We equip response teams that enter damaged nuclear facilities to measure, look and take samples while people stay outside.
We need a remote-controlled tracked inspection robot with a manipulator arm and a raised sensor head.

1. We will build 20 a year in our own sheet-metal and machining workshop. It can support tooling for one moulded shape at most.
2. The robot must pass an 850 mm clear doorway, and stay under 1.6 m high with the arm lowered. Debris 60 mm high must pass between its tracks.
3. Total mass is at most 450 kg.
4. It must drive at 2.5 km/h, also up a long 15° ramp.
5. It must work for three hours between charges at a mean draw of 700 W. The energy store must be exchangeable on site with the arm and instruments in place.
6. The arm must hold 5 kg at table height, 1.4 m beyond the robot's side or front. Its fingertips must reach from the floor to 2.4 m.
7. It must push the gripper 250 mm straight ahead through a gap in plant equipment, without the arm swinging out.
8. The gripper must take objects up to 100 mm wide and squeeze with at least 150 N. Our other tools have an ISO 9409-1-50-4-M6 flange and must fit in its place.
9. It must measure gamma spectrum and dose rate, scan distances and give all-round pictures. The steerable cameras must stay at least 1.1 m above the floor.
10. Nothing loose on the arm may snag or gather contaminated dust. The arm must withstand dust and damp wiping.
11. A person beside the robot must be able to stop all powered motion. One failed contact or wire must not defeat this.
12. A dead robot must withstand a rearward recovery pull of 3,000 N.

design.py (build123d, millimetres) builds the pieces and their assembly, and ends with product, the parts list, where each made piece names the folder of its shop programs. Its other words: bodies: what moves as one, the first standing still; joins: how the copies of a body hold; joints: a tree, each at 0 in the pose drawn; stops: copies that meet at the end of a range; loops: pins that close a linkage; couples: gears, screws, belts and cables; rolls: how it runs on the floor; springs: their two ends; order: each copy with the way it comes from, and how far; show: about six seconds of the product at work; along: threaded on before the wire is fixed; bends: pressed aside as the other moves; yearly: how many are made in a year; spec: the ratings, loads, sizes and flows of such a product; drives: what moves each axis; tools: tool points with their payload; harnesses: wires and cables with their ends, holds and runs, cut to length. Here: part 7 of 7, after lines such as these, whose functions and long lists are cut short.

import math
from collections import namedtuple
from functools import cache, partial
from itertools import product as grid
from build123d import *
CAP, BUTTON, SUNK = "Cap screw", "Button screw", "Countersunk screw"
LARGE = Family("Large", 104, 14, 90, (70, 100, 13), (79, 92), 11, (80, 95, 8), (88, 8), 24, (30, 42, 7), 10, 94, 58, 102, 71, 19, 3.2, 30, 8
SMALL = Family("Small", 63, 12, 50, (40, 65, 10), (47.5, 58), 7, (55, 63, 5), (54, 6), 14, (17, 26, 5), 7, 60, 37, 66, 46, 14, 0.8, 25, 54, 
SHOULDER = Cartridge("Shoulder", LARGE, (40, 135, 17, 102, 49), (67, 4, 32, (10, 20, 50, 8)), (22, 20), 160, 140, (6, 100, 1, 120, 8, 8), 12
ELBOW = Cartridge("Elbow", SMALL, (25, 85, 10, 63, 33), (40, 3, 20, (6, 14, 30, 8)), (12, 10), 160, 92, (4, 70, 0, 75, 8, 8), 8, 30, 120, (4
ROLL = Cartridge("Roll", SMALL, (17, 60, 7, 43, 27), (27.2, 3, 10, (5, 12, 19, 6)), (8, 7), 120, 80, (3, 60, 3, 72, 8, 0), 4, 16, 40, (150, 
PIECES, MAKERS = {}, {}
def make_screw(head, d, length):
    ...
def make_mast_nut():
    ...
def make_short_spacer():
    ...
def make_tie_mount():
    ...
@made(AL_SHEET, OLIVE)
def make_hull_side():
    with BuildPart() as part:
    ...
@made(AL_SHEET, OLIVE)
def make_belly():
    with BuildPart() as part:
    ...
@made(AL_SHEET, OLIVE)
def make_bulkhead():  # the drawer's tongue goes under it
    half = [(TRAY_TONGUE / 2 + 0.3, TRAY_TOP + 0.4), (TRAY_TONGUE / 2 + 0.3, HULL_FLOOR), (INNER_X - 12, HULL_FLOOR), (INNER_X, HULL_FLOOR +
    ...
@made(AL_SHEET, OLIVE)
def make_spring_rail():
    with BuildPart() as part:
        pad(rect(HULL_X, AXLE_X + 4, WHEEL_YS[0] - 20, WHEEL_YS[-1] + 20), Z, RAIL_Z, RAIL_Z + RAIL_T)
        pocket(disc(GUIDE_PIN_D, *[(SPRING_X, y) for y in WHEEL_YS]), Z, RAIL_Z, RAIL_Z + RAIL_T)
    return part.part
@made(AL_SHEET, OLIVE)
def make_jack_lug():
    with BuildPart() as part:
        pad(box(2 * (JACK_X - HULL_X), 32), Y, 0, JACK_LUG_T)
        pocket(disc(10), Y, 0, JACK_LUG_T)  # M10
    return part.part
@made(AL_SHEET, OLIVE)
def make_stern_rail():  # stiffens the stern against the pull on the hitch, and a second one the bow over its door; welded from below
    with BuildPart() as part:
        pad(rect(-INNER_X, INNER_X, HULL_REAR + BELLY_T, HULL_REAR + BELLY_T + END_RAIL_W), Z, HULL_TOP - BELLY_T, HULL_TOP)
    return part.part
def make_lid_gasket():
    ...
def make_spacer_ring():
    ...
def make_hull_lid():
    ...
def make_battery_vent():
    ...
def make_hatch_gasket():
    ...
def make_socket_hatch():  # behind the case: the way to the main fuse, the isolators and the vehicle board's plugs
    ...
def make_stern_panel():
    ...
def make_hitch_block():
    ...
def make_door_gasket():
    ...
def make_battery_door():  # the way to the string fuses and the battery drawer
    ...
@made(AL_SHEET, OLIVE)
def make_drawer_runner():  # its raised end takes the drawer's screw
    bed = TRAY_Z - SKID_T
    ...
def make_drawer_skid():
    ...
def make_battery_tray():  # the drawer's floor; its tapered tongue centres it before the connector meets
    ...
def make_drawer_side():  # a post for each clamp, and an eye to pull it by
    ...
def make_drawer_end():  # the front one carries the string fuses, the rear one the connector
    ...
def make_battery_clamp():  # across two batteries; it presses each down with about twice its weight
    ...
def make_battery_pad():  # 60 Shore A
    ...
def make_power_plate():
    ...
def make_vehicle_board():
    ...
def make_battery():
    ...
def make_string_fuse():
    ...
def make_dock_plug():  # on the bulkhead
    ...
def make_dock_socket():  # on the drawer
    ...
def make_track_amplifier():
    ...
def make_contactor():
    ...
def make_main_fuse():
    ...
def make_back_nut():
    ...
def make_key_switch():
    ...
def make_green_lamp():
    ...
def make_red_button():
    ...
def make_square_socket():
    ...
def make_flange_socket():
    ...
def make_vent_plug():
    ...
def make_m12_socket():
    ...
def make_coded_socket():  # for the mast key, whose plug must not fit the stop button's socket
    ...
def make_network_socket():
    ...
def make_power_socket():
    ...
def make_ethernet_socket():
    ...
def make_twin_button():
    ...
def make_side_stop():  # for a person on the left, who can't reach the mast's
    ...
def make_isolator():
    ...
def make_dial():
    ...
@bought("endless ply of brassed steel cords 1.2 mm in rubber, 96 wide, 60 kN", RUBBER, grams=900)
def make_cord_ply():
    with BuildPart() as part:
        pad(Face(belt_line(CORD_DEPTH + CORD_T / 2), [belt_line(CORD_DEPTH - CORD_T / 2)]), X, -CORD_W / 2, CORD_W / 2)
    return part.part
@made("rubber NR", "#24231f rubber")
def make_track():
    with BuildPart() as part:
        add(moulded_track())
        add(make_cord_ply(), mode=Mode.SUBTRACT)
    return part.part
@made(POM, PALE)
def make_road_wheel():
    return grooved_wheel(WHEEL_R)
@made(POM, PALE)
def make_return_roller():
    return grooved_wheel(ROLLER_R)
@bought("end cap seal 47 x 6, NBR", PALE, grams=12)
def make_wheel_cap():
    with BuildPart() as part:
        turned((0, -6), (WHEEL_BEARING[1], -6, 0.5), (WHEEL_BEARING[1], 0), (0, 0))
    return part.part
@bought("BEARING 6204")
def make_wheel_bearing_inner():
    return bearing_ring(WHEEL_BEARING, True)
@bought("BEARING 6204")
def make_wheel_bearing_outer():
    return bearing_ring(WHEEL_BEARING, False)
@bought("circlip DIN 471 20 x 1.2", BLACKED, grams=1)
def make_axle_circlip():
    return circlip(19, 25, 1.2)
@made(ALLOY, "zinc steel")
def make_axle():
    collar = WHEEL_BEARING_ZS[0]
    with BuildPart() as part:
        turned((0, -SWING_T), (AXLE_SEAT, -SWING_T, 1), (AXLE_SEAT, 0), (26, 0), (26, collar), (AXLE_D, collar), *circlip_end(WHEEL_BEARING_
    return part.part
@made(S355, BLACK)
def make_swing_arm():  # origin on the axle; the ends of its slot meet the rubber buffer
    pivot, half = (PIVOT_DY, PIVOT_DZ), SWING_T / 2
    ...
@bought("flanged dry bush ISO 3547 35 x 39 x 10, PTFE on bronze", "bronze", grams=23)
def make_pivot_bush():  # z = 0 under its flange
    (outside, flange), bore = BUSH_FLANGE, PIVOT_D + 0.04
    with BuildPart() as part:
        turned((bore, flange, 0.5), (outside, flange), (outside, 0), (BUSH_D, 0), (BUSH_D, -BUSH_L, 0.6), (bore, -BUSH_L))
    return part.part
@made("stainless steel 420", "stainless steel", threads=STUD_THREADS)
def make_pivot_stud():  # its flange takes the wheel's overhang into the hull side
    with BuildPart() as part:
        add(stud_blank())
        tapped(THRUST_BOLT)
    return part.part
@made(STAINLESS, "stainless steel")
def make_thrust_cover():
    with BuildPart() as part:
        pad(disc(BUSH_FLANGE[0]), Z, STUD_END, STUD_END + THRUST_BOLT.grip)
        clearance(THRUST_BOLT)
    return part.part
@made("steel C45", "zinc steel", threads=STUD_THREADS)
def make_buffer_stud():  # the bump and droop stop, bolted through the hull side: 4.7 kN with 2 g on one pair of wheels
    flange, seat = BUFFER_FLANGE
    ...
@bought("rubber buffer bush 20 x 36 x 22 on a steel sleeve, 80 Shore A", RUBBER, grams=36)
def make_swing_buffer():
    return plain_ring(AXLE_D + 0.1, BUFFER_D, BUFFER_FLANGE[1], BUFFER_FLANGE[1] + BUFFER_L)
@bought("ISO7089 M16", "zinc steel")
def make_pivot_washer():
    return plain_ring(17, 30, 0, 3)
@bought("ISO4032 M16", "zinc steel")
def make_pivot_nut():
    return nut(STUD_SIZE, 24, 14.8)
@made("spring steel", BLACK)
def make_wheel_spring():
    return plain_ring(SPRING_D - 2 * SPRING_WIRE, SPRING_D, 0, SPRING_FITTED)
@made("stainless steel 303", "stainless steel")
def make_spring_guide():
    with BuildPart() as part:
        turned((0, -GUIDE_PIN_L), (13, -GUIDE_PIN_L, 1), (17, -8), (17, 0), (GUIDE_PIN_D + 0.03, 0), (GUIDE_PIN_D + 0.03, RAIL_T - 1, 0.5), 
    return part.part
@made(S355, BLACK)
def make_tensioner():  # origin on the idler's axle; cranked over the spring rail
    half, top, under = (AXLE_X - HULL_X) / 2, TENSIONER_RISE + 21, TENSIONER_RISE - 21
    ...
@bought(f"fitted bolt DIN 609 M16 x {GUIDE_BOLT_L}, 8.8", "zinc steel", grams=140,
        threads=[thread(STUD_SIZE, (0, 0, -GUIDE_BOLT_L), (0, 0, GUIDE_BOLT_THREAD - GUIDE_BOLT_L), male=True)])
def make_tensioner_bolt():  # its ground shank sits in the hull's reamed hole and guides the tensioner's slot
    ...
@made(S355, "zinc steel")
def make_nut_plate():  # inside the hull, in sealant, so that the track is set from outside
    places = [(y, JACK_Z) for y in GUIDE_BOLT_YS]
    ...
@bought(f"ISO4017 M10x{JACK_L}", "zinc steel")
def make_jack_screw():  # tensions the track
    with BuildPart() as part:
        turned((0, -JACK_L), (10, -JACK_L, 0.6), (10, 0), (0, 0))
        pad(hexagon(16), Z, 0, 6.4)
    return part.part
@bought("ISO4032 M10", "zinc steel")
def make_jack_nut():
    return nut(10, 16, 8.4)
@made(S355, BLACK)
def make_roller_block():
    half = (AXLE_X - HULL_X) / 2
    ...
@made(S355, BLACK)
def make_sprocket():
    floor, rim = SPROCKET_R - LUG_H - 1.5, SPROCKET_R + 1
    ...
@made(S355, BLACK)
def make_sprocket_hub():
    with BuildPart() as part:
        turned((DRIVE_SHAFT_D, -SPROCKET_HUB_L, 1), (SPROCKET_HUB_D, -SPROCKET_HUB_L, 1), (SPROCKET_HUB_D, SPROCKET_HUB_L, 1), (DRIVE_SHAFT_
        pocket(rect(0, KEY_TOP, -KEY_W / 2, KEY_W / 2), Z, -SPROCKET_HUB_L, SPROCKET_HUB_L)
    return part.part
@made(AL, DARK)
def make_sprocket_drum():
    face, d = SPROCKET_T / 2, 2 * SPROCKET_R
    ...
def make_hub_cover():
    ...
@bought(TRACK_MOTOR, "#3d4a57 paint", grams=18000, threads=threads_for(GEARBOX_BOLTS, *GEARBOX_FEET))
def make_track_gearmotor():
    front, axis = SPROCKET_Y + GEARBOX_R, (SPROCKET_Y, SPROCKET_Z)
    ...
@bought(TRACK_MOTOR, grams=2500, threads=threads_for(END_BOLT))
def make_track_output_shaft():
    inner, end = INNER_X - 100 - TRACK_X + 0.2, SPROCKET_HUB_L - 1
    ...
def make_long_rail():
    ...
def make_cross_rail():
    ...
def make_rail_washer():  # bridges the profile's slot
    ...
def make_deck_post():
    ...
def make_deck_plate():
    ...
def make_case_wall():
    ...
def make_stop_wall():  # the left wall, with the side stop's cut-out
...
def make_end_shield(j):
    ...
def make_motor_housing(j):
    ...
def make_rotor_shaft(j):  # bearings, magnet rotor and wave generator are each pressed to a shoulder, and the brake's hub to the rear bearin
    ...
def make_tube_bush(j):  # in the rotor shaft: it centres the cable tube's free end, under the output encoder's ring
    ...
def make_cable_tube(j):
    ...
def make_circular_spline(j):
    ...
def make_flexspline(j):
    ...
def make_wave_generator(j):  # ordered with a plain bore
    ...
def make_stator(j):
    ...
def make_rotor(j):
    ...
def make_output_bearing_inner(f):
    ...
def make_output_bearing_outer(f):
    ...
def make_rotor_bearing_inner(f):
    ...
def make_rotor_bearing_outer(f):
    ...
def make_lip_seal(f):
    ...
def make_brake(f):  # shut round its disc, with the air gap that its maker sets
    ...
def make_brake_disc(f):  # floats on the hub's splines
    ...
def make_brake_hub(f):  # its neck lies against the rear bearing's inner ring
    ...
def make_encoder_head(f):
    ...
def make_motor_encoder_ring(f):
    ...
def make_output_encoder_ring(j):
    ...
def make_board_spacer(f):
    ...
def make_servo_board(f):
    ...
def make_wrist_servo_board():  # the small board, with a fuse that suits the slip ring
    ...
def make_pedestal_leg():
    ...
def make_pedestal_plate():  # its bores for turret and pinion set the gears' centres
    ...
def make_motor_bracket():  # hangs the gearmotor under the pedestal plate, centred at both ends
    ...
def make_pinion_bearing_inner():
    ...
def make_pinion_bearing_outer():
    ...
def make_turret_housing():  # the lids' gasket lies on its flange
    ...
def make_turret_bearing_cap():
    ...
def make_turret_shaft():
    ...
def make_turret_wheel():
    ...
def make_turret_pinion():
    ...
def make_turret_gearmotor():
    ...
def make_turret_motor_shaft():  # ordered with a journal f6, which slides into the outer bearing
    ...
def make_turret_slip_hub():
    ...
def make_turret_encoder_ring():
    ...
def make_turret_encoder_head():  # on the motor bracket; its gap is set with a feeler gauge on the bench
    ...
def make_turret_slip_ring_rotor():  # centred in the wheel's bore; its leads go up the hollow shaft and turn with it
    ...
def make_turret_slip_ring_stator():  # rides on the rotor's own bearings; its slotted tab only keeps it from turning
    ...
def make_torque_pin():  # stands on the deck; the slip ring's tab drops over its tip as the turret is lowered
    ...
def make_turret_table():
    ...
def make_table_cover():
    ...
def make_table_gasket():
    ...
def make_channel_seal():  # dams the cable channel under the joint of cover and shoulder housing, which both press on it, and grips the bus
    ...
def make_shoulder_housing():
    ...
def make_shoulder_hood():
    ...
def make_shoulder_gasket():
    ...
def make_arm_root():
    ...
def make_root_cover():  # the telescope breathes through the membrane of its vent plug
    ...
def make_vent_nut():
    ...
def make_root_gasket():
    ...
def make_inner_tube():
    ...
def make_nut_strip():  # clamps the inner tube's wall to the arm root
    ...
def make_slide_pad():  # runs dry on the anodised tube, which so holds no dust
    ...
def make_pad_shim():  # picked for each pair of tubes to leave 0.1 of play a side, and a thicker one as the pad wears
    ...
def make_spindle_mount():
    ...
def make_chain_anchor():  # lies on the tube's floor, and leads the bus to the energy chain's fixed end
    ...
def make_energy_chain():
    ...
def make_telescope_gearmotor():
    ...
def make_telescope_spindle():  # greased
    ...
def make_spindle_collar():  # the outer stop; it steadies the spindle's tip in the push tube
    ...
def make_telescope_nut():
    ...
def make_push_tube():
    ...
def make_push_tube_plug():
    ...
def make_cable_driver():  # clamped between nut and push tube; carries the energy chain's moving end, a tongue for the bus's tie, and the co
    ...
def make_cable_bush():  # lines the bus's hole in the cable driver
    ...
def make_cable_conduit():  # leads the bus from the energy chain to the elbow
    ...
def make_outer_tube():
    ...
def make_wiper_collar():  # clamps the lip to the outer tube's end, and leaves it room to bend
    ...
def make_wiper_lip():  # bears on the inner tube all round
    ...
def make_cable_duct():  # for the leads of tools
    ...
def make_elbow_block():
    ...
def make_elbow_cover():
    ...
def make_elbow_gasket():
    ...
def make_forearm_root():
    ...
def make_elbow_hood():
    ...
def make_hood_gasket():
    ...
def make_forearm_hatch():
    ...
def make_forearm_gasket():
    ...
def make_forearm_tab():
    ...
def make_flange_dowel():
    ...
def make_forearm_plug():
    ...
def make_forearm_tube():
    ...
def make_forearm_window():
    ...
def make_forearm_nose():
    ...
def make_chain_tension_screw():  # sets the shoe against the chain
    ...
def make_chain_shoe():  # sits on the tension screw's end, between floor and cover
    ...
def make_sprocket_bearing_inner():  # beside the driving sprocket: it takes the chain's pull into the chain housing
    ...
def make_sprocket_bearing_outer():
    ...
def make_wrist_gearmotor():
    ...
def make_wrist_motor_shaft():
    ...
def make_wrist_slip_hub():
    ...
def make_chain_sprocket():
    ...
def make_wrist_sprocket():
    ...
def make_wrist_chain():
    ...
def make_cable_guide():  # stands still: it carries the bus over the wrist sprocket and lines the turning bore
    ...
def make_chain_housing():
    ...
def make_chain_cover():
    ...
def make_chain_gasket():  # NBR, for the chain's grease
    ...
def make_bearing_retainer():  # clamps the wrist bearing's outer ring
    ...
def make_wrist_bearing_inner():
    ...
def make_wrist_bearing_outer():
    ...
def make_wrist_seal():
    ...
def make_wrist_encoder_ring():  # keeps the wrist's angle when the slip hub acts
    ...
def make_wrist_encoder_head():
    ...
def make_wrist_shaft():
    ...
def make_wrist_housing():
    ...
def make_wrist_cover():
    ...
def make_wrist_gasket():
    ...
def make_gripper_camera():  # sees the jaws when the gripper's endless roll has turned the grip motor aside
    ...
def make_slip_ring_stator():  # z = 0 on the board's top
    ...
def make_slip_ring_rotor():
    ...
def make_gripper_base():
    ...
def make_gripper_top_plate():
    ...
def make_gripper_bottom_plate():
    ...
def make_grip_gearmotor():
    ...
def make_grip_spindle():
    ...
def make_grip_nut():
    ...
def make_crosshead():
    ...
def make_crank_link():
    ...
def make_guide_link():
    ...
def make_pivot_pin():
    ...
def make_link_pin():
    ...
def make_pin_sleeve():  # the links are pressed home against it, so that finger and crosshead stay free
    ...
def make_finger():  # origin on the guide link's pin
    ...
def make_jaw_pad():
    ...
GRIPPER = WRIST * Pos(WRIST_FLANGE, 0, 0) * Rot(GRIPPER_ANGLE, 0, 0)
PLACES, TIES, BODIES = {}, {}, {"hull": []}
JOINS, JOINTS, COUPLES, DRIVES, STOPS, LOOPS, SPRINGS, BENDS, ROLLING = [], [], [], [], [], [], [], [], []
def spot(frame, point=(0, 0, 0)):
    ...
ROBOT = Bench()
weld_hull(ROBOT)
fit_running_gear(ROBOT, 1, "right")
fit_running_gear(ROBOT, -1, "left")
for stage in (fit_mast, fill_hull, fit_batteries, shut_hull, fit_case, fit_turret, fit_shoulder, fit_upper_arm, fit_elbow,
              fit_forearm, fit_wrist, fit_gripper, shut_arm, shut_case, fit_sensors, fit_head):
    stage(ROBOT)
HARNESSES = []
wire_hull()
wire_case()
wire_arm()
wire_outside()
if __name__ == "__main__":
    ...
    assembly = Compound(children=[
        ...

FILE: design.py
        *[place * make_hub_cover() for place in PLACES["Hub cover"]],  # Hub cover
        *[place * make_screw(CAP, 12, 30) for place in PLACES["Cap screw M12x30, thread lock"]],  # Cap screw M12x30, thread lock
        *[place * make_mast_column() for place in PLACES["Mast column"]],  # Mast column
        *[place * make_mast_foot() for place in PLACES["Mast foot"]],  # Mast foot
        *[place * make_mast_plate() for place in PLACES["Mast plate"]],  # Mast plate
        *[place * make_mast_box() for place in PLACES["Mast box"]],  # Mast box
        *[place * make_mast_cap() for place in PLACES["Mast cap"]],  # Mast cap
        *[place * make_mast_nut() for place in PLACES["Mast nut"]],  # Mast nut
        *[place * make_stern_panel() for place in PLACES["Stern panel"]],  # Stern panel
        *[place * make_key_switch() for place in PLACES["Key switch"]],  # Key switch
        *[place * make_green_lamp() for place in PLACES["Green lamp"]],  # Green lamp
        *[place * make_red_button() for place in PLACES["Red button"]],  # Red button
        *[place * make_square_socket() for place in PLACES["Square socket"]],  # Square socket
        *[place * make_vent_plug() for place in PLACES["Vent plug"]],  # Vent plug
        *[place * make_coded_socket() for place in PLACES["Coded socket"]],  # Coded socket
        *[place * make_m12_socket() for place in PLACES["M12 socket"]],  # M12 socket
        *[place * make_back_nut() for place in PLACES["Back nut"]],  # Back nut
        *[place * make_screw(BUTTON, 3, 6) for place in PLACES["Button screw M3x6, thread lock"]],  # Button screw M3x6, thread lock
        *[place * make_isolator() for place in PLACES["Isolator"]],  # Isolator
        *[place * make_dial() for place in PLACES["Dial"]],  # Dial
        *[place * make_screw(BUTTON, 5, 10) for place in PLACES["Button screw M5x10, thread lock"]],  # Button screw M5x10, thread lock
        *[place * make_hitch_block() for place in PLACES["Hitch block"]],  # Hitch block
        *[place * make_screw(CAP, 6, 20) for place in PLACES["Cap screw M6x20, thread lock"]],  # Cap screw M6x20, thread lock
        *[place * make_dock_plug() for place in PLACES["Dock plug"]],  # Dock plug
        *[place * make_screw(CAP, 5, 12) for place in PLACES["Cap screw M5x12"]],  # Cap screw M5x12
        *[place * make_power_plate() for place in PLACES["Power plate"]],  # Power plate
        *[place * make_track_amplifier() for place in PLACES["Track amplifier"]],  # Track amplifier
        *[place * make_screw(BUTTON, 4, 8) for place in PLACES["Button screw M4x8, thread lock"]],  # Button screw M4x8, thread lock
        *[place * make_contactor() for place in PLACES["Contactor"]],  # Contactor
        *[place * make_main_fuse() for place in PLACES["Main fuse"]],  # Main fuse
        *[place * make_short_spacer() for place in PLACES["Short spacer"]],  # Short spacer
        *[place * make_vehicle_board() for place in PLACES["Vehicle board"]],  # Vehicle board
        *[place * make_screw(CAP, 3, 6) for place in PLACES["Cap screw M3x6, thread lock"]],  # Cap screw M3x6, thread lock
        *[place * make_drawer_skid() for place in PLACES["Drawer skid"]],  # Drawer skid
        *[place * make_screw(SUNK, 4, 12) for place in PLACES["Countersunk screw M4x12"]],  # Countersunk screw M4x12
        *[place * make_battery_tray() for place in PLACES["Battery tray"]],  # Battery tray
        *[place * make_drawer_end() for place in PLACES["Drawer end"]],  # Drawer end
        *[place * make_drawer_side() for place in PLACES["Drawer side"]],  # Drawer side
        *[place * make_dock_socket() for place in PLACES["Dock socket"]],  # Dock socket
        *[place * make_string_fuse() for place in PLACES["String fuse"]],  # String fuse
        *[place * make_screw(BUTTON, 4, 8) for place in PLACES["Button screw M4x8"]],  # Button screw M4x8
        *[place * make_battery() for place in PLACES["Battery"]],  # Battery
        *[place * make_battery_pad() for place in PLACES["Battery pad"]],  # Battery pad
        *[place * make_screw(CAP, 6, 10) for place in PLACES["Cap screw M6x10"]],  # Cap screw M6x10
        *[place * make_battery_clamp() for place in PLACES["Battery clamp"]],  # Battery clamp
        *[place * make_screw(CAP, 6, 25) for place in PLACES["Cap screw M6x25, thread lock"]],  # Cap screw M6x25, thread lock
        *[place * make_tie_mount() for place in PLACES["Tie mount"]],  # Tie mount
        *[place * make_screw(CAP, 8, 16) for place in PLACES["Cap screw M8x16, thread lock"]],  # Cap screw M8x16, thread lock
        *[place * make_battery_door() for place in PLACES["Battery door"]],  # Battery door
        *[place * make_hull_lid() for place in PLACES["Hull lid"]],  # Hull lid
        *[place * make_deck_post() for place in PLACES["Deck post"]],  # Deck post
        *[place * make_battery_vent() for place in PLACES["Battery vent"]],  # Battery vent
        *[place * make_socket_hatch() for place in PLACES["Socket hatch"]],  # Socket hatch
        *[place * make_power_socket() for place in PLACES["Power socket"]],  # Power socket
        *[place * make_lid_gasket() for place in PLACES["Lid gasket"]],  # Lid gasket
        *[place * make_spacer_ring() for place in PLACES["Spacer ring"]],  # Spacer ring
        *[place * make_hatch_gasket() for place in PLACES["Hatch gasket"]],  # Hatch gasket
        *[place * make_screw(BUTTON, 6, 14) for place in PLACES["Button screw M6x14, thread lock"]],  # Button screw M6x14, thread lock
        *[place * make_door_gasket() for place in PLACES["Door gasket"]],  # Door gasket
        *[place * make_screw(BUTTON, 6, 12) for place in PLACES["Button screw M6x12, thread lock"]],  # Button screw M6x12, thread lock
        *[place * make_deck_plate() for place in PLACES["Deck plate"]],  # Deck plate

        *[place * make_case_wall() for place in PLACES["Case wall"]],  # Case wall
        *[place * make_stop_wall() for place in PLACES["Stop wall"]],  # Stop wall
        *[place * make_case_rim() for place in PLACES["Case rim"]],  # Case rim
        *[place * make_handle() for place in PLACES["Handle"]],  # Handle
        *[place * make_latch() for place in PLACES["Latch"]],  # Latch
        *[place * make_cross_rail() for place in PLACES["Cross rail"]],  # Cross rail
        *[place * make_long_rail() for place in PLACES["Long rail"]],  # Long rail
        *[place * make_rail_washer() for place in PLACES["Rail washer"]],  # Rail washer
        *[place * make_screw(BUTTON, 8, 55) for place in PLACES["Button screw M8x55, thread lock"]],  # Button screw M8x55, thread lock
        *[place * make_pedestal_leg() for place in PLACES["Pedestal leg"]],  # Pedestal leg
        *[place * make_screw(CAP, 8, 60) for place in PLACES["Cap screw M8x60, thread lock"]],  # Cap screw M8x60, thread lock
        *[place * make_computer() for place in PLACES["Computer"]],  # Computer
        *[place * make_converter() for place in PLACES["Converter"]],  # Converter
        *[place * make_ethernet_switch() for place in PLACES["Ethernet switch"]],  # Ethernet switch
        *[place * make_inertial_unit() for place in PLACES["Inertial unit"]],  # Inertial unit
        *[place * make_fuse_block() for place in PLACES["Fuse block"]],  # Fuse block
        *[place * make_socket_panel() for place in PLACES["Socket panel"]],  # Socket panel
        *[place * make_front_panel() for place in PLACES["Front panel"]],  # Front panel
        *[place * make_twin_button() for place in PLACES["Twin button"]],  # Twin button
        *[place * make_flange_socket() for place in PLACES["Flange socket"]],  # Flange socket
        *[place * make_ethernet_socket() for place in PLACES["Ethernet socket"]],  # Ethernet socket
        *[place * make_network_socket() for place in PLACES["Network socket"]],  # Network socket
        *[place * make_side_stop() for place in PLACES["Side stop"]],  # Side stop
        *[place * make_turret_gearmotor() for place in PLACES["Turret gearmotor"]],  # Turret gearmotor
        *[place * make_turret_motor_shaft() for place in PLACES["Turret motor shaft"]],  # Turret motor shaft
        *[place * make_turret_slip_hub() for place in PLACES["Turret slip hub"]],  # Turret slip hub
        *[place * make_turret_pinion() for place in PLACES["Turret pinion"]],  # Turret pinion
        *[place * make_turret_bearing_cap() for place in PLACES["Turret bearing cap"]],  # Turret bearing cap
        *[place * make_turret_shaft() for place in PLACES["Turret shaft"]],  # Turret shaft
        *[place * make_turret_housing() for place in PLACES["Turret housing"]],  # Turret housing
        *[place * make_lip_seal(LARGE) for place in PLACES["Large lip seal"]],  # Large lip seal
        *[place * make_output_bearing_inner(LARGE) for place in PLACES["Large output bearing inner"]],  # Large output bearing inner
        *[place * make_output_bearing_outer(LARGE) for place in PLACES["Large output bearing outer"]],  # Large output bearing outer
        *[place * make_ring_nut(LARGE) for place in PLACES["Large ring nut"]],  # Large ring nut
        *[place * make_pedestal_plate() for place in PLACES["Pedestal plate"]],  # Pedestal plate
        *[place * make_turret_wheel() for place in PLACES["Turret wheel"]],  # Turret wheel
        *[place * make_screw(CAP, 6, 30) for place in PLACES["Cap screw M6x30, thread lock"]],  # Cap screw M6x30, thread lock
        *[place * make_turret_encoder_ring() for place in PLACES["Turret encoder ring"]],  # Turret encoder ring
        *[place * make_pinion_bearing_inner() for place in PLACES["Pinion bearing inner"]],  # Pinion bearing inner
        *[place * make_pinion_bearing_outer() for place in PLACES["Pinion bearing outer"]],  # Pinion bearing outer
        *[place * make_motor_bracket() for place in PLACES["Motor bracket"]],  # Motor bracket
        *[place * make_screw(CAP, 6, 80) for place in PLACES["Cap screw M6x80, thread lock"]],  # Cap screw M6x80, thread lock
        *[place * make_turret_encoder_head() for place in PLACES["Turret encoder head"]],  # Turret encoder head
        *[place * make_screw(BUTTON, 4, 10) for place in PLACES["Button screw M4x10, thread lock"]],  # Button screw M4x10, thread lock
        *[place * make_turret_slip_ring_rotor() for place in PLACES["Turret slip ring rotor"]],  # Turret slip ring rotor
        *[place * make_turret_slip_ring_stator() for place in PLACES["Turret slip ring stator"]],  # Turret slip ring stator
        *[place * make_screw(CAP, 3, 8) for place in PLACES["Cap screw M3x8, thread lock"]],  # Cap screw M3x8, thread lock
        *[place * make_torque_pin() for place in PLACES["Torque pin"]],  # Torque pin
        *[place * make_seam_bar() for place in PLACES["Seam bar"]],  # Seam bar
        *[place * make_screw(SUNK, 5, 20) for place in PLACES["Countersunk screw M5x20, thread lock"]],  # Countersunk screw M5x20, thread lock
        *[place * make_case_gasket() for place in PLACES["Case gasket"]],  # Case gasket
        *[place * make_turret_table() for place in PLACES["Turret table"]],  # Turret table
        *[place * make_channel_seal() for place in PLACES["Channel seal"]],  # Channel seal
        *[place * make_shoulder_housing() for place in PLACES["Shoulder housing"]],  # Shoulder housing
        *[place * make_table_gasket() for place in PLACES["Table gasket"]],  # Table gasket
        *[place * make_table_cover() for place in PLACES["Table cover"]],  # Table cover
        *[place * make_screw(BUTTON, 3, 8) for place in PLACES["Button screw M3x8, thread lock"]],  # Button screw M3x8, thread lock
        *[place * make_output_hub(SHOULDER) for place in PLACES["Shoulder output hub"]],  # Shoulder output hub
        *[place * make_bearing_cap(SHOULDER) for place in PLACES["Shoulder bearing cap"]],  # Shoulder bearing cap
        *[place * make_gear_housing(SHOULDER) for place in PLACES["Shoulder gear housing"]],  # Shoulder gear housing
        *[place * make_flexspline(SHOULDER) for place in PLACES["Shoulder flexspline"]],  # Shoulder flexspline
        *[place * make_screw(CAP, 10, 20) for place in PLACES["Cap screw M10x20, thread lock"]],  # Cap screw M10x20, thread lock
        *[place * make_cable_tube(SHOULDER) for place in PLACES["Shoulder cable tube"]],  # Shoulder cable tube
        *[place * make_circular_spline(SHOULDER) for place in PLACES["Shoulder circular spline"]],  # Shoulder circular spline
        *[place * make_motor_housing(SHOULDER) for place in PLACES["Shoulder motor housing"]],  # Shoulder motor housing
        *[place * make_stator(SHOULDER) for place in PLACES["Shoulder stator"]],  # Shoulder stator
        *[place * make_rotor_shaft(SHOULDER) for place in PLACES["Shoulder rotor shaft"]],  # Shoulder rotor shaft
        *[place * make_end_shield(SHOULDER) for place in PLACES["Shoulder end shield"]],  # Shoulder end shield
        *[place * make_rotor_bearing_inner(LARGE) for place in PLACES["Large rotor bearing inner"]],  # Large rotor bearing inner
        *[place * make_rotor_bearing_outer(LARGE) for place in PLACES["Large rotor bearing outer"]],  # Large rotor bearing outer
        *[place * make_rotor(SHOULDER) for place in PLACES["Shoulder rotor"]],  # Shoulder rotor
        *[place * make_wave_generator(SHOULDER) for place in PLACES["Shoulder wave generator"]],  # Shoulder wave generator
        *[place * make_tube_bush(SHOULDER) for place in PLACES["Shoulder tube bush"]],  # Shoulder tube bush
        *[place * make_brake_hub(LARGE) for place in PLACES["Large brake hub"]],  # Large brake hub
        *[place * make_brake(LARGE) for place in PLACES["Large brake"]],  # Large brake
        *[place * make_brake_disc(LARGE) for place in PLACES["Large brake disc"]],  # Large brake disc
        *[place * make_board_spacer(LARGE) for place in PLACES["Large board spacer"]],  # Large board spacer
        *[place * make_screw(CAP, 6, 100) for place in PLACES["Cap screw M6x100, thread lock"]],  # Cap screw M6x100, thread lock
        *[place * make_encoder_head(LARGE) for place in PLACES["Large encoder head"]],  # Large encoder head
        *[place * make_motor_encoder_ring(LARGE) for place in PLACES["Large motor encoder ring"]],  # Large motor encoder ring
        *[place * make_output_encoder_ring(SHOULDER) for place in PLACES["Shoulder output encoder ring"]],  # Shoulder output encoder ring
        *[place * make_screw(BUTTON, 3, 12) for place in PLACES["Button screw M3x12, thread lock"]],  # Button screw M3x12, thread lock
        *[place * make_servo_board(LARGE) for place in PLACES["Large servo board"]],  # Large servo board
        *[place * make_arm_root() for place in PLACES["Arm root"]],  # Arm root
        *[place * make_screw(CAP, 6, 40) for place in PLACES["Cap screw M6x40, thread lock"]],  # Cap screw M6x40, thread lock
        *[place * make_inner_tube() for place in PLACES["Inner tube"]],  # Inner tube
        *[place * make_outer_tube() for place in PLACES["Outer tube"]],  # Outer tube
        *[place * make_nut_strip() for place in PLACES["Nut strip"]],  # Nut strip
        *[place * make_telescope_gearmotor() for place in PLACES["Telescope gearmotor"]],  # Telescope gearmotor
        *[place * make_telescope_spindle() for place in PLACES["Telescope spindle"]],  # Telescope spindle
        *[place * make_spindle_mount() for place in PLACES["Spindle mount"]],  # Spindle mount
        *[place * make_screw(CAP, 3, 16) for place in PLACES["Cap screw M3x16, thread lock"]],  # Cap screw M3x16, thread lock
        *[place * make_chain_anchor() for place in PLACES["Chain anchor"]],  # Chain anchor
        *[place * make_screw(CAP, 3, 20) for place in PLACES["Cap screw M3x20, thread lock"]],  # Cap screw M3x20, thread lock
        *[place * make_telescope_nut() for place in PLACES["Telescope nut"]],  # Telescope nut
        *[place * make_spindle_collar() for place in PLACES["Spindle collar"]],  # Spindle collar
        *[place * make_cable_driver() for place in PLACES["Cable driver"]],  # Cable driver
        *[place * make_cable_bush() for place in PLACES["Cable bush"]],  # Cable bush
        *[place * make_push_tube() for place in PLACES["Push tube"]],  # Push tube
        *[place * make_energy_chain() for place in PLACES["Energy chain"]],  # Energy chain
        *[place * make_screw(CAP, 3, 8) for place in PLACES["Cap screw M3x8"]],  # Cap screw M3x8
        *[place * make_cable_conduit() for place in PLACES["Cable conduit"]],  # Cable conduit
        *[place * make_screw(SUNK, 4, 12) for place in PLACES["Countersunk screw M4x12, thread lock"]],  # Countersunk screw M4x12, thread lock
        *[place * make_slide_pad() for place in PLACES["Slide pad"]],  # Slide pad
        *[place * make_pad_shim() for place in PLACES["Pad shim"]],  # Pad shim
        *[place * make_wiper_lip() for place in PLACES["Wiper lip"]],  # Wiper lip
        *[place * make_wiper_collar() for place in PLACES["Wiper collar"]],  # Wiper collar
        *[place * make_elbow_block() for place in PLACES["Elbow block"]],  # Elbow block
        *[place * make_screw(CAP, 4, 14) for place in PLACES["Cap screw M4x14, thread lock"]],  # Cap screw M4x14, thread lock
        *[place * make_push_tube_plug() for place in PLACES["Push tube plug"]],  # Push tube plug
        *[place * make_forearm_root() for place in PLACES["Forearm root"]],  # Forearm root
        *[place * make_output_hub(ELBOW) for place in PLACES["Elbow output hub"]],  # Elbow output hub
        *[place * make_bearing_cap(ELBOW) for place in PLACES["Elbow bearing cap"]],  # Elbow bearing cap
        *[place * make_gear_housing(ELBOW) for place in PLACES["Elbow gear housing"]],  # Elbow gear housing
        *[place * make_lip_seal(SMALL) for place in PLACES["Small lip seal"]],  # Small lip seal
        *[place * make_output_bearing_inner(SMALL) for place in PLACES["Small output bearing inner"]],  # Small output bearing inner
        *[place * make_output_bearing_outer(SMALL) for place in PLACES["Small output bearing outer"]],  # Small output bearing outer
        *[place * make_ring_nut(SMALL) for place in PLACES["Small ring nut"]],  # Small ring nut
        *[place * make_flexspline(ELBOW) for place in PLACES["Elbow flexspline"]],  # Elbow flexspline
        *[place * make_screw(CAP, 6, 14) for place in PLACES["Cap screw M6x14, thread lock"]],  # Cap screw M6x14, thread lock
        *[place * make_cable_tube(ELBOW) for place in PLACES["Elbow cable tube"]],  # Elbow cable tube
        *[place * make_circular_spline(ELBOW) for place in PLACES["Elbow circular spline"]],  # Elbow circular spline
        *[place * make_motor_housing(ELBOW) for place in PLACES["Elbow motor housing"]],  # Elbow motor housing
        *[place * make_stator(ELBOW) for place in PLACES["Elbow stator"]],  # Elbow stator
        *[place * make_rotor_shaft(ELBOW) for place in PLACES["Elbow rotor shaft"]],  # Elbow rotor shaft
        *[place * make_end_shield(ELBOW) for place in PLACES["Elbow end shield"]],  # Elbow end shield
        *[place * make_rotor_bearing_inner(SMALL) for place in PLACES["Small rotor bearing inner"]],  # Small rotor bearing inner
        *[place * make_rotor_bearing_outer(SMALL) for place in PLACES["Small rotor bearing outer"]],  # Small rotor bearing outer
        *[place * make_rotor(ELBOW) for place in PLACES["Elbow rotor"]],  # Elbow rotor
        *[place * make_wave_generator(ELBOW) for place in PLACES["Elbow wave generator"]],  # Elbow wave generator
        *[place * make_tube_bush(ELBOW) for place in PLACES["Elbow tube bush"]],  # Elbow tube bush
        *[place * make_brake_hub(SMALL) for place in PLACES["Small brake hub"]],  # Small brake hub
        *[place * make_brake(SMALL) for place in PLACES["Small brake"]],  # Small brake
        *[place * make_brake_disc(SMALL) for place in PLACES["Small brake disc"]],  # Small brake disc
        *[place * make_board_spacer(SMALL) for place in PLACES["Small board spacer"]],  # Small board spacer
        *[place * make_screw(CAP, 4, 70) for place in PLACES["Cap screw M4x70, thread lock"]],  # Cap screw M4x70, thread lock
        *[place * make_encoder_head(SMALL) for place in PLACES["Small encoder head"]],  # Small encoder head
        *[place * make_motor_encoder_ring(SMALL) for place in PLACES["Small motor encoder ring"]],  # Small motor encoder ring
        *[place * make_output_encoder_ring(ELBOW) for place in PLACES["Elbow output encoder ring"]],  # Elbow output encoder ring
        *[place * make_servo_board(SMALL) for place in PLACES["Small servo board"]],  # Small servo board
        *[place * make_output_hub(ROLL) for place in PLACES["Roll output hub"]],  # Roll output hub
        *[place * make_bearing_cap(ROLL) for place in PLACES["Roll bearing cap"]],  # Roll bearing cap
        *[place * make_gear_housing(ROLL) for place in PLACES["Roll gear housing"]],  # Roll gear housing
        *[place * make_flexspline(ROLL) for place in PLACES["Roll flexspline"]],  # Roll flexspline
        *[place * make_screw(CAP, 5, 12) for place in PLACES["Cap screw M5x12, thread lock"]],  # Cap screw M5x12, thread lock
        *[place * make_cable_tube(ROLL) for place in PLACES["Roll cable tube"]],  # Roll cable tube
        *[place * make_circular_spline(ROLL) for place in PLACES["Roll circular spline"]],  # Roll circular spline
        *[place * make_motor_housing(ROLL) for place in PLACES["Roll motor housing"]],  # Roll motor housing
        *[place * make_stator(ROLL) for place in PLACES["Roll stator"]],  # Roll stator
        *[place * make_rotor_shaft(ROLL) for place in PLACES["Roll rotor shaft"]],  # Roll rotor shaft
        *[place * make_end_shield(ROLL) for place in PLACES["Roll end shield"]],  # Roll end shield
        *[place * make_rotor(ROLL) for place in PLACES["Roll rotor"]],  # Roll rotor
        *[place * make_wave_generator(ROLL) for place in PLACES["Roll wave generator"]],  # Roll wave generator
        *[place * make_tube_bush(ROLL) for place in PLACES["Roll tube bush"]],  # Roll tube bush
        *[place * make_screw(CAP, 3, 60) for place in PLACES["Cap screw M3x60, thread lock"]],  # Cap screw M3x60, thread lock
        *[place * make_output_encoder_ring(ROLL) for place in PLACES["Roll output encoder ring"]],  # Roll output encoder ring
        *[place * make_flange_dowel() for place in PLACES["Flange dowel"]],  # Flange dowel
        *[place * make_forearm_plug() for place in PLACES["Forearm plug"]],  # Forearm plug
        *[place * make_screw(CAP, 6, 16) for place in PLACES["Cap screw M6x16, thread lock"]],  # Cap screw M6x16, thread lock
        *[place * make_forearm_tube() for place in PLACES["Forearm tube"]],  # Forearm tube
        *[place * make_screw(SUNK, 4, 10) for place in PLACES["Countersunk screw M4x10, thread lock"]],  # Countersunk screw M4x10, thread lock
        *[place * make_forearm_window() for place in PLACES["Forearm window"]],  # Forearm window
        *[place * make_forearm_nose() for place in PLACES["Forearm nose"]],  # Forearm nose
        *[place * make_wrist_gearmotor() for place in PLACES["Wrist gearmotor"]],  # Wrist gearmotor
        *[place * make_wrist_motor_shaft() for place in PLACES["Wrist motor shaft"]],  # Wrist motor shaft
        *[place * make_screw(CAP, 5, 16) for place in PLACES["Cap screw M5x16, thread lock"]],  # Cap screw M5x16, thread lock
        *[place * make_chain_housing() for place in PLACES["Chain housing"]],  # Chain housing
        *[place * make_screw(SUNK, 4, 35) for place in PLACES["Countersunk screw M4x35, thread lock"]],  # Countersunk screw M4x35, thread lock
        *[place * make_wrist_shaft() for place in PLACES["Wrist shaft"]],  # Wrist shaft
        *[place * make_wrist_bearing_inner() for place in PLACES["Wrist bearing inner"]],  # Wrist bearing inner
        *[place * make_wrist_bearing_outer() for place in PLACES["Wrist bearing outer"]],  # Wrist bearing outer
        *[place * make_bearing_retainer() for place in PLACES["Bearing retainer"]],  # Bearing retainer
        *[place * make_screw(SUNK, 3, 10) for place in PLACES["Countersunk screw M3x10, thread lock"]],  # Countersunk screw M3x10, thread lock
        *[place * make_wrist_seal() for place in PLACES["Wrist seal"]],  # Wrist seal
        *[place * make_wrist_encoder_head() for place in PLACES["Wrist encoder head"]],  # Wrist encoder head
        *[place * make_wrist_slip_hub() for place in PLACES["Wrist slip hub"]],  # Wrist slip hub
        *[place * make_sprocket_bearing_inner() for place in PLACES["Sprocket bearing inner"]],  # Sprocket bearing inner
        *[place * make_sprocket_bearing_outer() for place in PLACES["Sprocket bearing outer"]],  # Sprocket bearing outer
        *[place * make_chain_sprocket() for place in PLACES["Chain sprocket"]],  # Chain sprocket
        *[place * make_wrist_sprocket() for place in PLACES["Wrist sprocket"]],  # Wrist sprocket
        *[place * make_wrist_encoder_ring() for place in PLACES["Wrist encoder ring"]],  # Wrist encoder ring
        *[place * make_wrist_chain() for place in PLACES["Wrist chain"]],  # Wrist chain
        *[place * make_chain_shoe() for place in PLACES["Chain shoe"]],  # Chain shoe
        *[place * make_chain_tension_screw() for place in PLACES["Chain tension screw"]],  # Chain tension screw
        *[place * make_cable_guide() for place in PLACES["Cable guide"]],  # Cable guide
        *[place * make_screw(CAP, 3, 20) for place in PLACES["Cap screw M3x20"]],  # Cap screw M3x20
        *[place * make_wrist_housing() for place in PLACES["Wrist housing"]],  # Wrist housing
        *[place * make_screw(CAP, 4, 30) for place in PLACES["Cap screw M4x30, thread lock"]],  # Cap screw M4x30, thread lock
        *[place * make_wrist_servo_board() for place in PLACES["Wrist servo board"]],  # Wrist servo board
        *[place * make_slip_ring_stator() for place in PLACES["Slip ring stator"]],  # Slip ring stator
        *[place * make_slip_ring_rotor() for place in PLACES["Slip ring rotor"]],  # Slip ring rotor
        *[place * make_gripper_camera() for place in PLACES["Gripper camera"]],  # Gripper camera
        *[place * make_gripper_base() for place in PLACES["Gripper base"]],  # Gripper base
        *[place * make_screw(CAP, 6, 10) for place in PLACES["Cap screw M6x10, thread lock"]],  # Cap screw M6x10, thread lock
        *[place * make_grip_gearmotor() for place in PLACES["Grip gearmotor"]],  # Grip gearmotor
        *[place * make_grip_spindle() for place in PLACES["Grip spindle"]],  # Grip spindle
        *[place * make_gripper_bottom_plate() for place in PLACES["Gripper bottom plate"]],  # Gripper bottom plate
        *[place * make_crosshead() for place in PLACES["Crosshead"]],  # Crosshead
        *[place * make_grip_nut() for place in PLACES["Grip nut"]],  # Grip nut
        *[place * make_crank_link() for place in PLACES["Crank link"]],  # Crank link
        *[place * make_guide_link() for place in PLACES["Guide link"]],  # Guide link
        *[place * make_finger() for place in PLACES["Finger"]],  # Finger
        *[place * make_jaw_pad() for place in PLACES["Jaw pad"]],  # Jaw pad
        *[place * make_pin_sleeve() for place in PLACES["Pin sleeve"]],  # Pin sleeve
        *[place * make_pivot_pin() for place in PLACES["Pivot pin"]],  # Pivot pin
        *[place * make_link_pin() for place in PLACES["Link pin"]],  # Link pin
        *[place * make_gripper_top_plate() for place in PLACES["Gripper top plate"]],  # Gripper top plate
        *[place * make_shoulder_gasket() for place in PLACES["Shoulder gasket"]],  # Shoulder gasket
        *[place * make_shoulder_hood() for place in PLACES["Shoulder hood"]],  # Shoulder hood
        *[place * make_root_gasket() for place in PLACES["Root gasket"]],  # Root gasket
        *[place * make_root_cover() for place in PLACES["Root cover"]],  # Root cover
        *[place * make_vent_nut() for place in PLACES["Vent nut"]],  # Vent nut
        *[place * make_cable_duct() for place in PLACES["Cable duct"]],  # Cable duct
        *[place * make_screw(BUTTON, 3, 16) for place in PLACES["Button screw M3x16, thread lock"]],  # Button screw M3x16, thread lock
        *[place * make_elbow_gasket() for place in PLACES["Elbow gasket"]],  # Elbow gasket
        *[place * make_elbow_cover() for place in PLACES["Elbow cover"]],  # Elbow cover
        *[place * make_hood_gasket() for place in PLACES["Hood gasket"]],  # Hood gasket
        *[place * make_elbow_hood() for place in PLACES["Elbow hood"]],  # Elbow hood
        *[place * make_forearm_gasket() for place in PLACES["Forearm gasket"]],  # Forearm gasket
        *[place * make_forearm_hatch() for place in PLACES["Forearm hatch"]],  # Forearm hatch
        *[place * make_chain_gasket() for place in PLACES["Chain gasket"]],  # Chain gasket
        *[place * make_chain_cover() for place in PLACES["Chain cover"]],  # Chain cover
        *[place * make_wrist_gasket() for place in PLACES["Wrist gasket"]],  # Wrist gasket
        *[place * make_wrist_cover() for place in PLACES["Wrist cover"]],  # Wrist cover
        *[place * make_forearm_tab() for place in PLACES["Forearm tab"]],  # Forearm tab
        *[place * make_case_lid() for place in PLACES["Case lid"]],  # Case lid
        *[place * make_front_lid() for place in PLACES["Front lid"]],  # Front lid
        *[place * make_lid_pull() for place in PLACES["Lid pull"]],  # Lid pull
        *[place * make_screw(BUTTON, 5, 12) for place in PLACES["Button screw M5x12, thread lock"]],  # Button screw M5x12, thread lock
        *[place * make_radio() for place in PLACES["Radio"]],  # Radio
        *[place * make_dosimeter() for place in PLACES["Dosimeter"]],  # Dosimeter
        *[place * make_shelf() for place in PLACES["Shelf"]],  # Shelf
        *[place * make_shelf_beam() for place in PLACES["Shelf beam"]],  # Shelf beam
        *[place * make_screw(CAP, 5, 8) for place in PLACES["Cap screw M5x8, thread lock"]],  # Cap screw M5x8, thread lock
        *[place * make_gamma_detector() for place in PLACES["Gamma detector"]],  # Gamma detector
        *[place * make_ring_floor() for place in PLACES["Ring floor"]],  # Ring floor
        *[place * make_ring_camera() for place in PLACES["Ring camera"]],  # Ring camera
        *[place * make_ring_housing() for place in PLACES["Ring housing"]],  # Ring housing
        *[place * make_insert() for place in PLACES["Insert"]],  # Insert
        *[place * make_ring_window() for place in PLACES["Ring window"]],  # Ring window
        *[place * make_ring_cap() for place in PLACES["Ring cap"]],  # Ring cap
        *[place * make_grommet() for place in PLACES["Grommet"]],  # Grommet
        *[place * make_screw(BUTTON, 4, 10) for place in PLACES["Button screw M4x10"]],  # Button screw M4x10
        *[place * make_sensor_hub() for place in PLACES["Sensor hub"]],  # Sensor hub
        *[place * make_screw(CAP, 5, 20) for place in PLACES["Cap screw M5x20, thread lock"]],  # Cap screw M5x20, thread lock
        *[place * make_dose_probe() for place in PLACES["Dose probe"]],  # Dose probe
        *[place * make_canister() for place in PLACES["Canister"]],  # Canister
        *[place * make_screw(CAP, 4, 14) for place in PLACES["Cap screw M4x14"]],  # Cap screw M4x14
        *[place * make_stop_box() for place in PLACES["Stop box"]],  # Stop box
        *[place * make_stop_button() for place in PLACES["Stop button"]],  # Stop button
        *[place * make_screw(CAP, 4, 25) for place in PLACES["Cap screw M4x25, thread lock"]],  # Cap screw M4x25, thread lock
        *[place * make_access_point() for place in PLACES["Access point"]],  # Access point
        *[place * make_spare_socket() for place in PLACES["Spare socket"]],  # Spare socket
        *[place * make_mast_neck() for place in PLACES["Mast neck"]],  # Mast neck
        *[place * make_head_adapter() for place in PLACES["Head adapter"]],  # Head adapter
        *[place * make_screw(CAP, 6, 90) for place in PLACES["Cap screw M6x90, thread lock"]],  # Cap screw M6x90, thread lock
        *[place * make_pan_plate() for place in PLACES["Pan plate"]],  # Pan plate
        *[place * make_screw(SUNK, 5, 16) for place in PLACES["Countersunk screw M5x16, thread lock"]],  # Countersunk screw M5x16, thread lock
        *[place * make_pan_base() for place in PLACES["Pan base"]],  # Pan base
        *[place * make_pan_body() for place in PLACES["Pan body"]],  # Pan body
        *[place * make_tilt_bracket() for place in PLACES["Tilt bracket"]],  # Tilt bracket
        *[place * make_head_plate() for place in PLACES["Head plate"]],  # Head plate
        *[place * make_scanner_riser() for place in PLACES["Scanner riser"]],  # Scanner riser
        *[place * make_laser_scanner() for place in PLACES["Laser scanner"]],  # Laser scanner
        *[place * make_scanner_top() for place in PLACES["Scanner top"]],  # Scanner top
        *[place * make_screw(CAP, 4, 45) for place in PLACES["Cap screw M4x45, thread lock"]],  # Cap screw M4x45, thread lock
        *[place * make_camera_post() for place in PLACES["Camera post"]],  # Camera post
        *[place * make_network_camera() for place in PLACES["Network camera"]],  # Network camera
        *[place * make_screw(CAP, 6, 55) for place in PLACES["Cap screw M6x55, thread lock"]],  # Cap screw M6x55, thread lock
        *[place * make_head_camera() for place in PLACES["Head camera"]],  # Head camera
    ])

product = {
    "name": "Tracked nuclear inspection manipulator robot",
    "yearly": 20,
    "pieces": {name: PIECES[name] for name in PLACES},
    "bodies": BODIES,
    "joins": JOINS,  # stern panel, mast foot, gearbox flanges, studs, roller blocks, deck posts, turret table, shoulder housing and the arm's tube ends also lie in sealant, which isn't listed
    "joints": JOINTS,
    "stops": STOPS,
    "loops": LOOPS,
    "couples": COUPLES,
    "springs": SPRINGS,
    "bends": BENDS,
    "drives": DRIVES,
    "rolls": {"along": [0, 1, 0], "wheels": ROLLING},
    "tools": [{"on": "Gripper base-1", "at": spot(GRIPPER, (170, 0, 0)), "payload_kg": 5}],
    "harnesses": HARNESSES,
    "order": ROBOT.steps,
    "show": [{"move": {"roll": 300, "turret": 40, "shoulder": 35, "elbow": 45, "telescope": -120, "head pan": 50, "head tilt": -25}, "seconds": 1.6},
             {"move": {"forearm roll": -45, "wrist pitch": 20, "gripper roll": 120, "grip": 18}, "seconds": 1.2},
             {"move": {"shoulder": 0, "elbow": 20, "telescope": 130, "head tilt": 10}, "seconds": 1.4},
             {"move": {"grip": 2}, "seconds": 0.6},
             {"move": {"roll": 0, "turret": 0, "elbow": 0, "telescope": 0, "forearm roll": 0, "wrist pitch": 0, "gripper roll": 0, "head pan": 0, "head tilt": 0}, "seconds": 1.6}],
    "spec": {"grams": 370000, "volts": 24, "watts": 700, "run_hours": 3, "use": "vehicle",
             "loads": [{"on": f"Hitch block-{k}", "newtons": 1500, "way": [0, -1, 0]} for k in (1, 2)]},
}
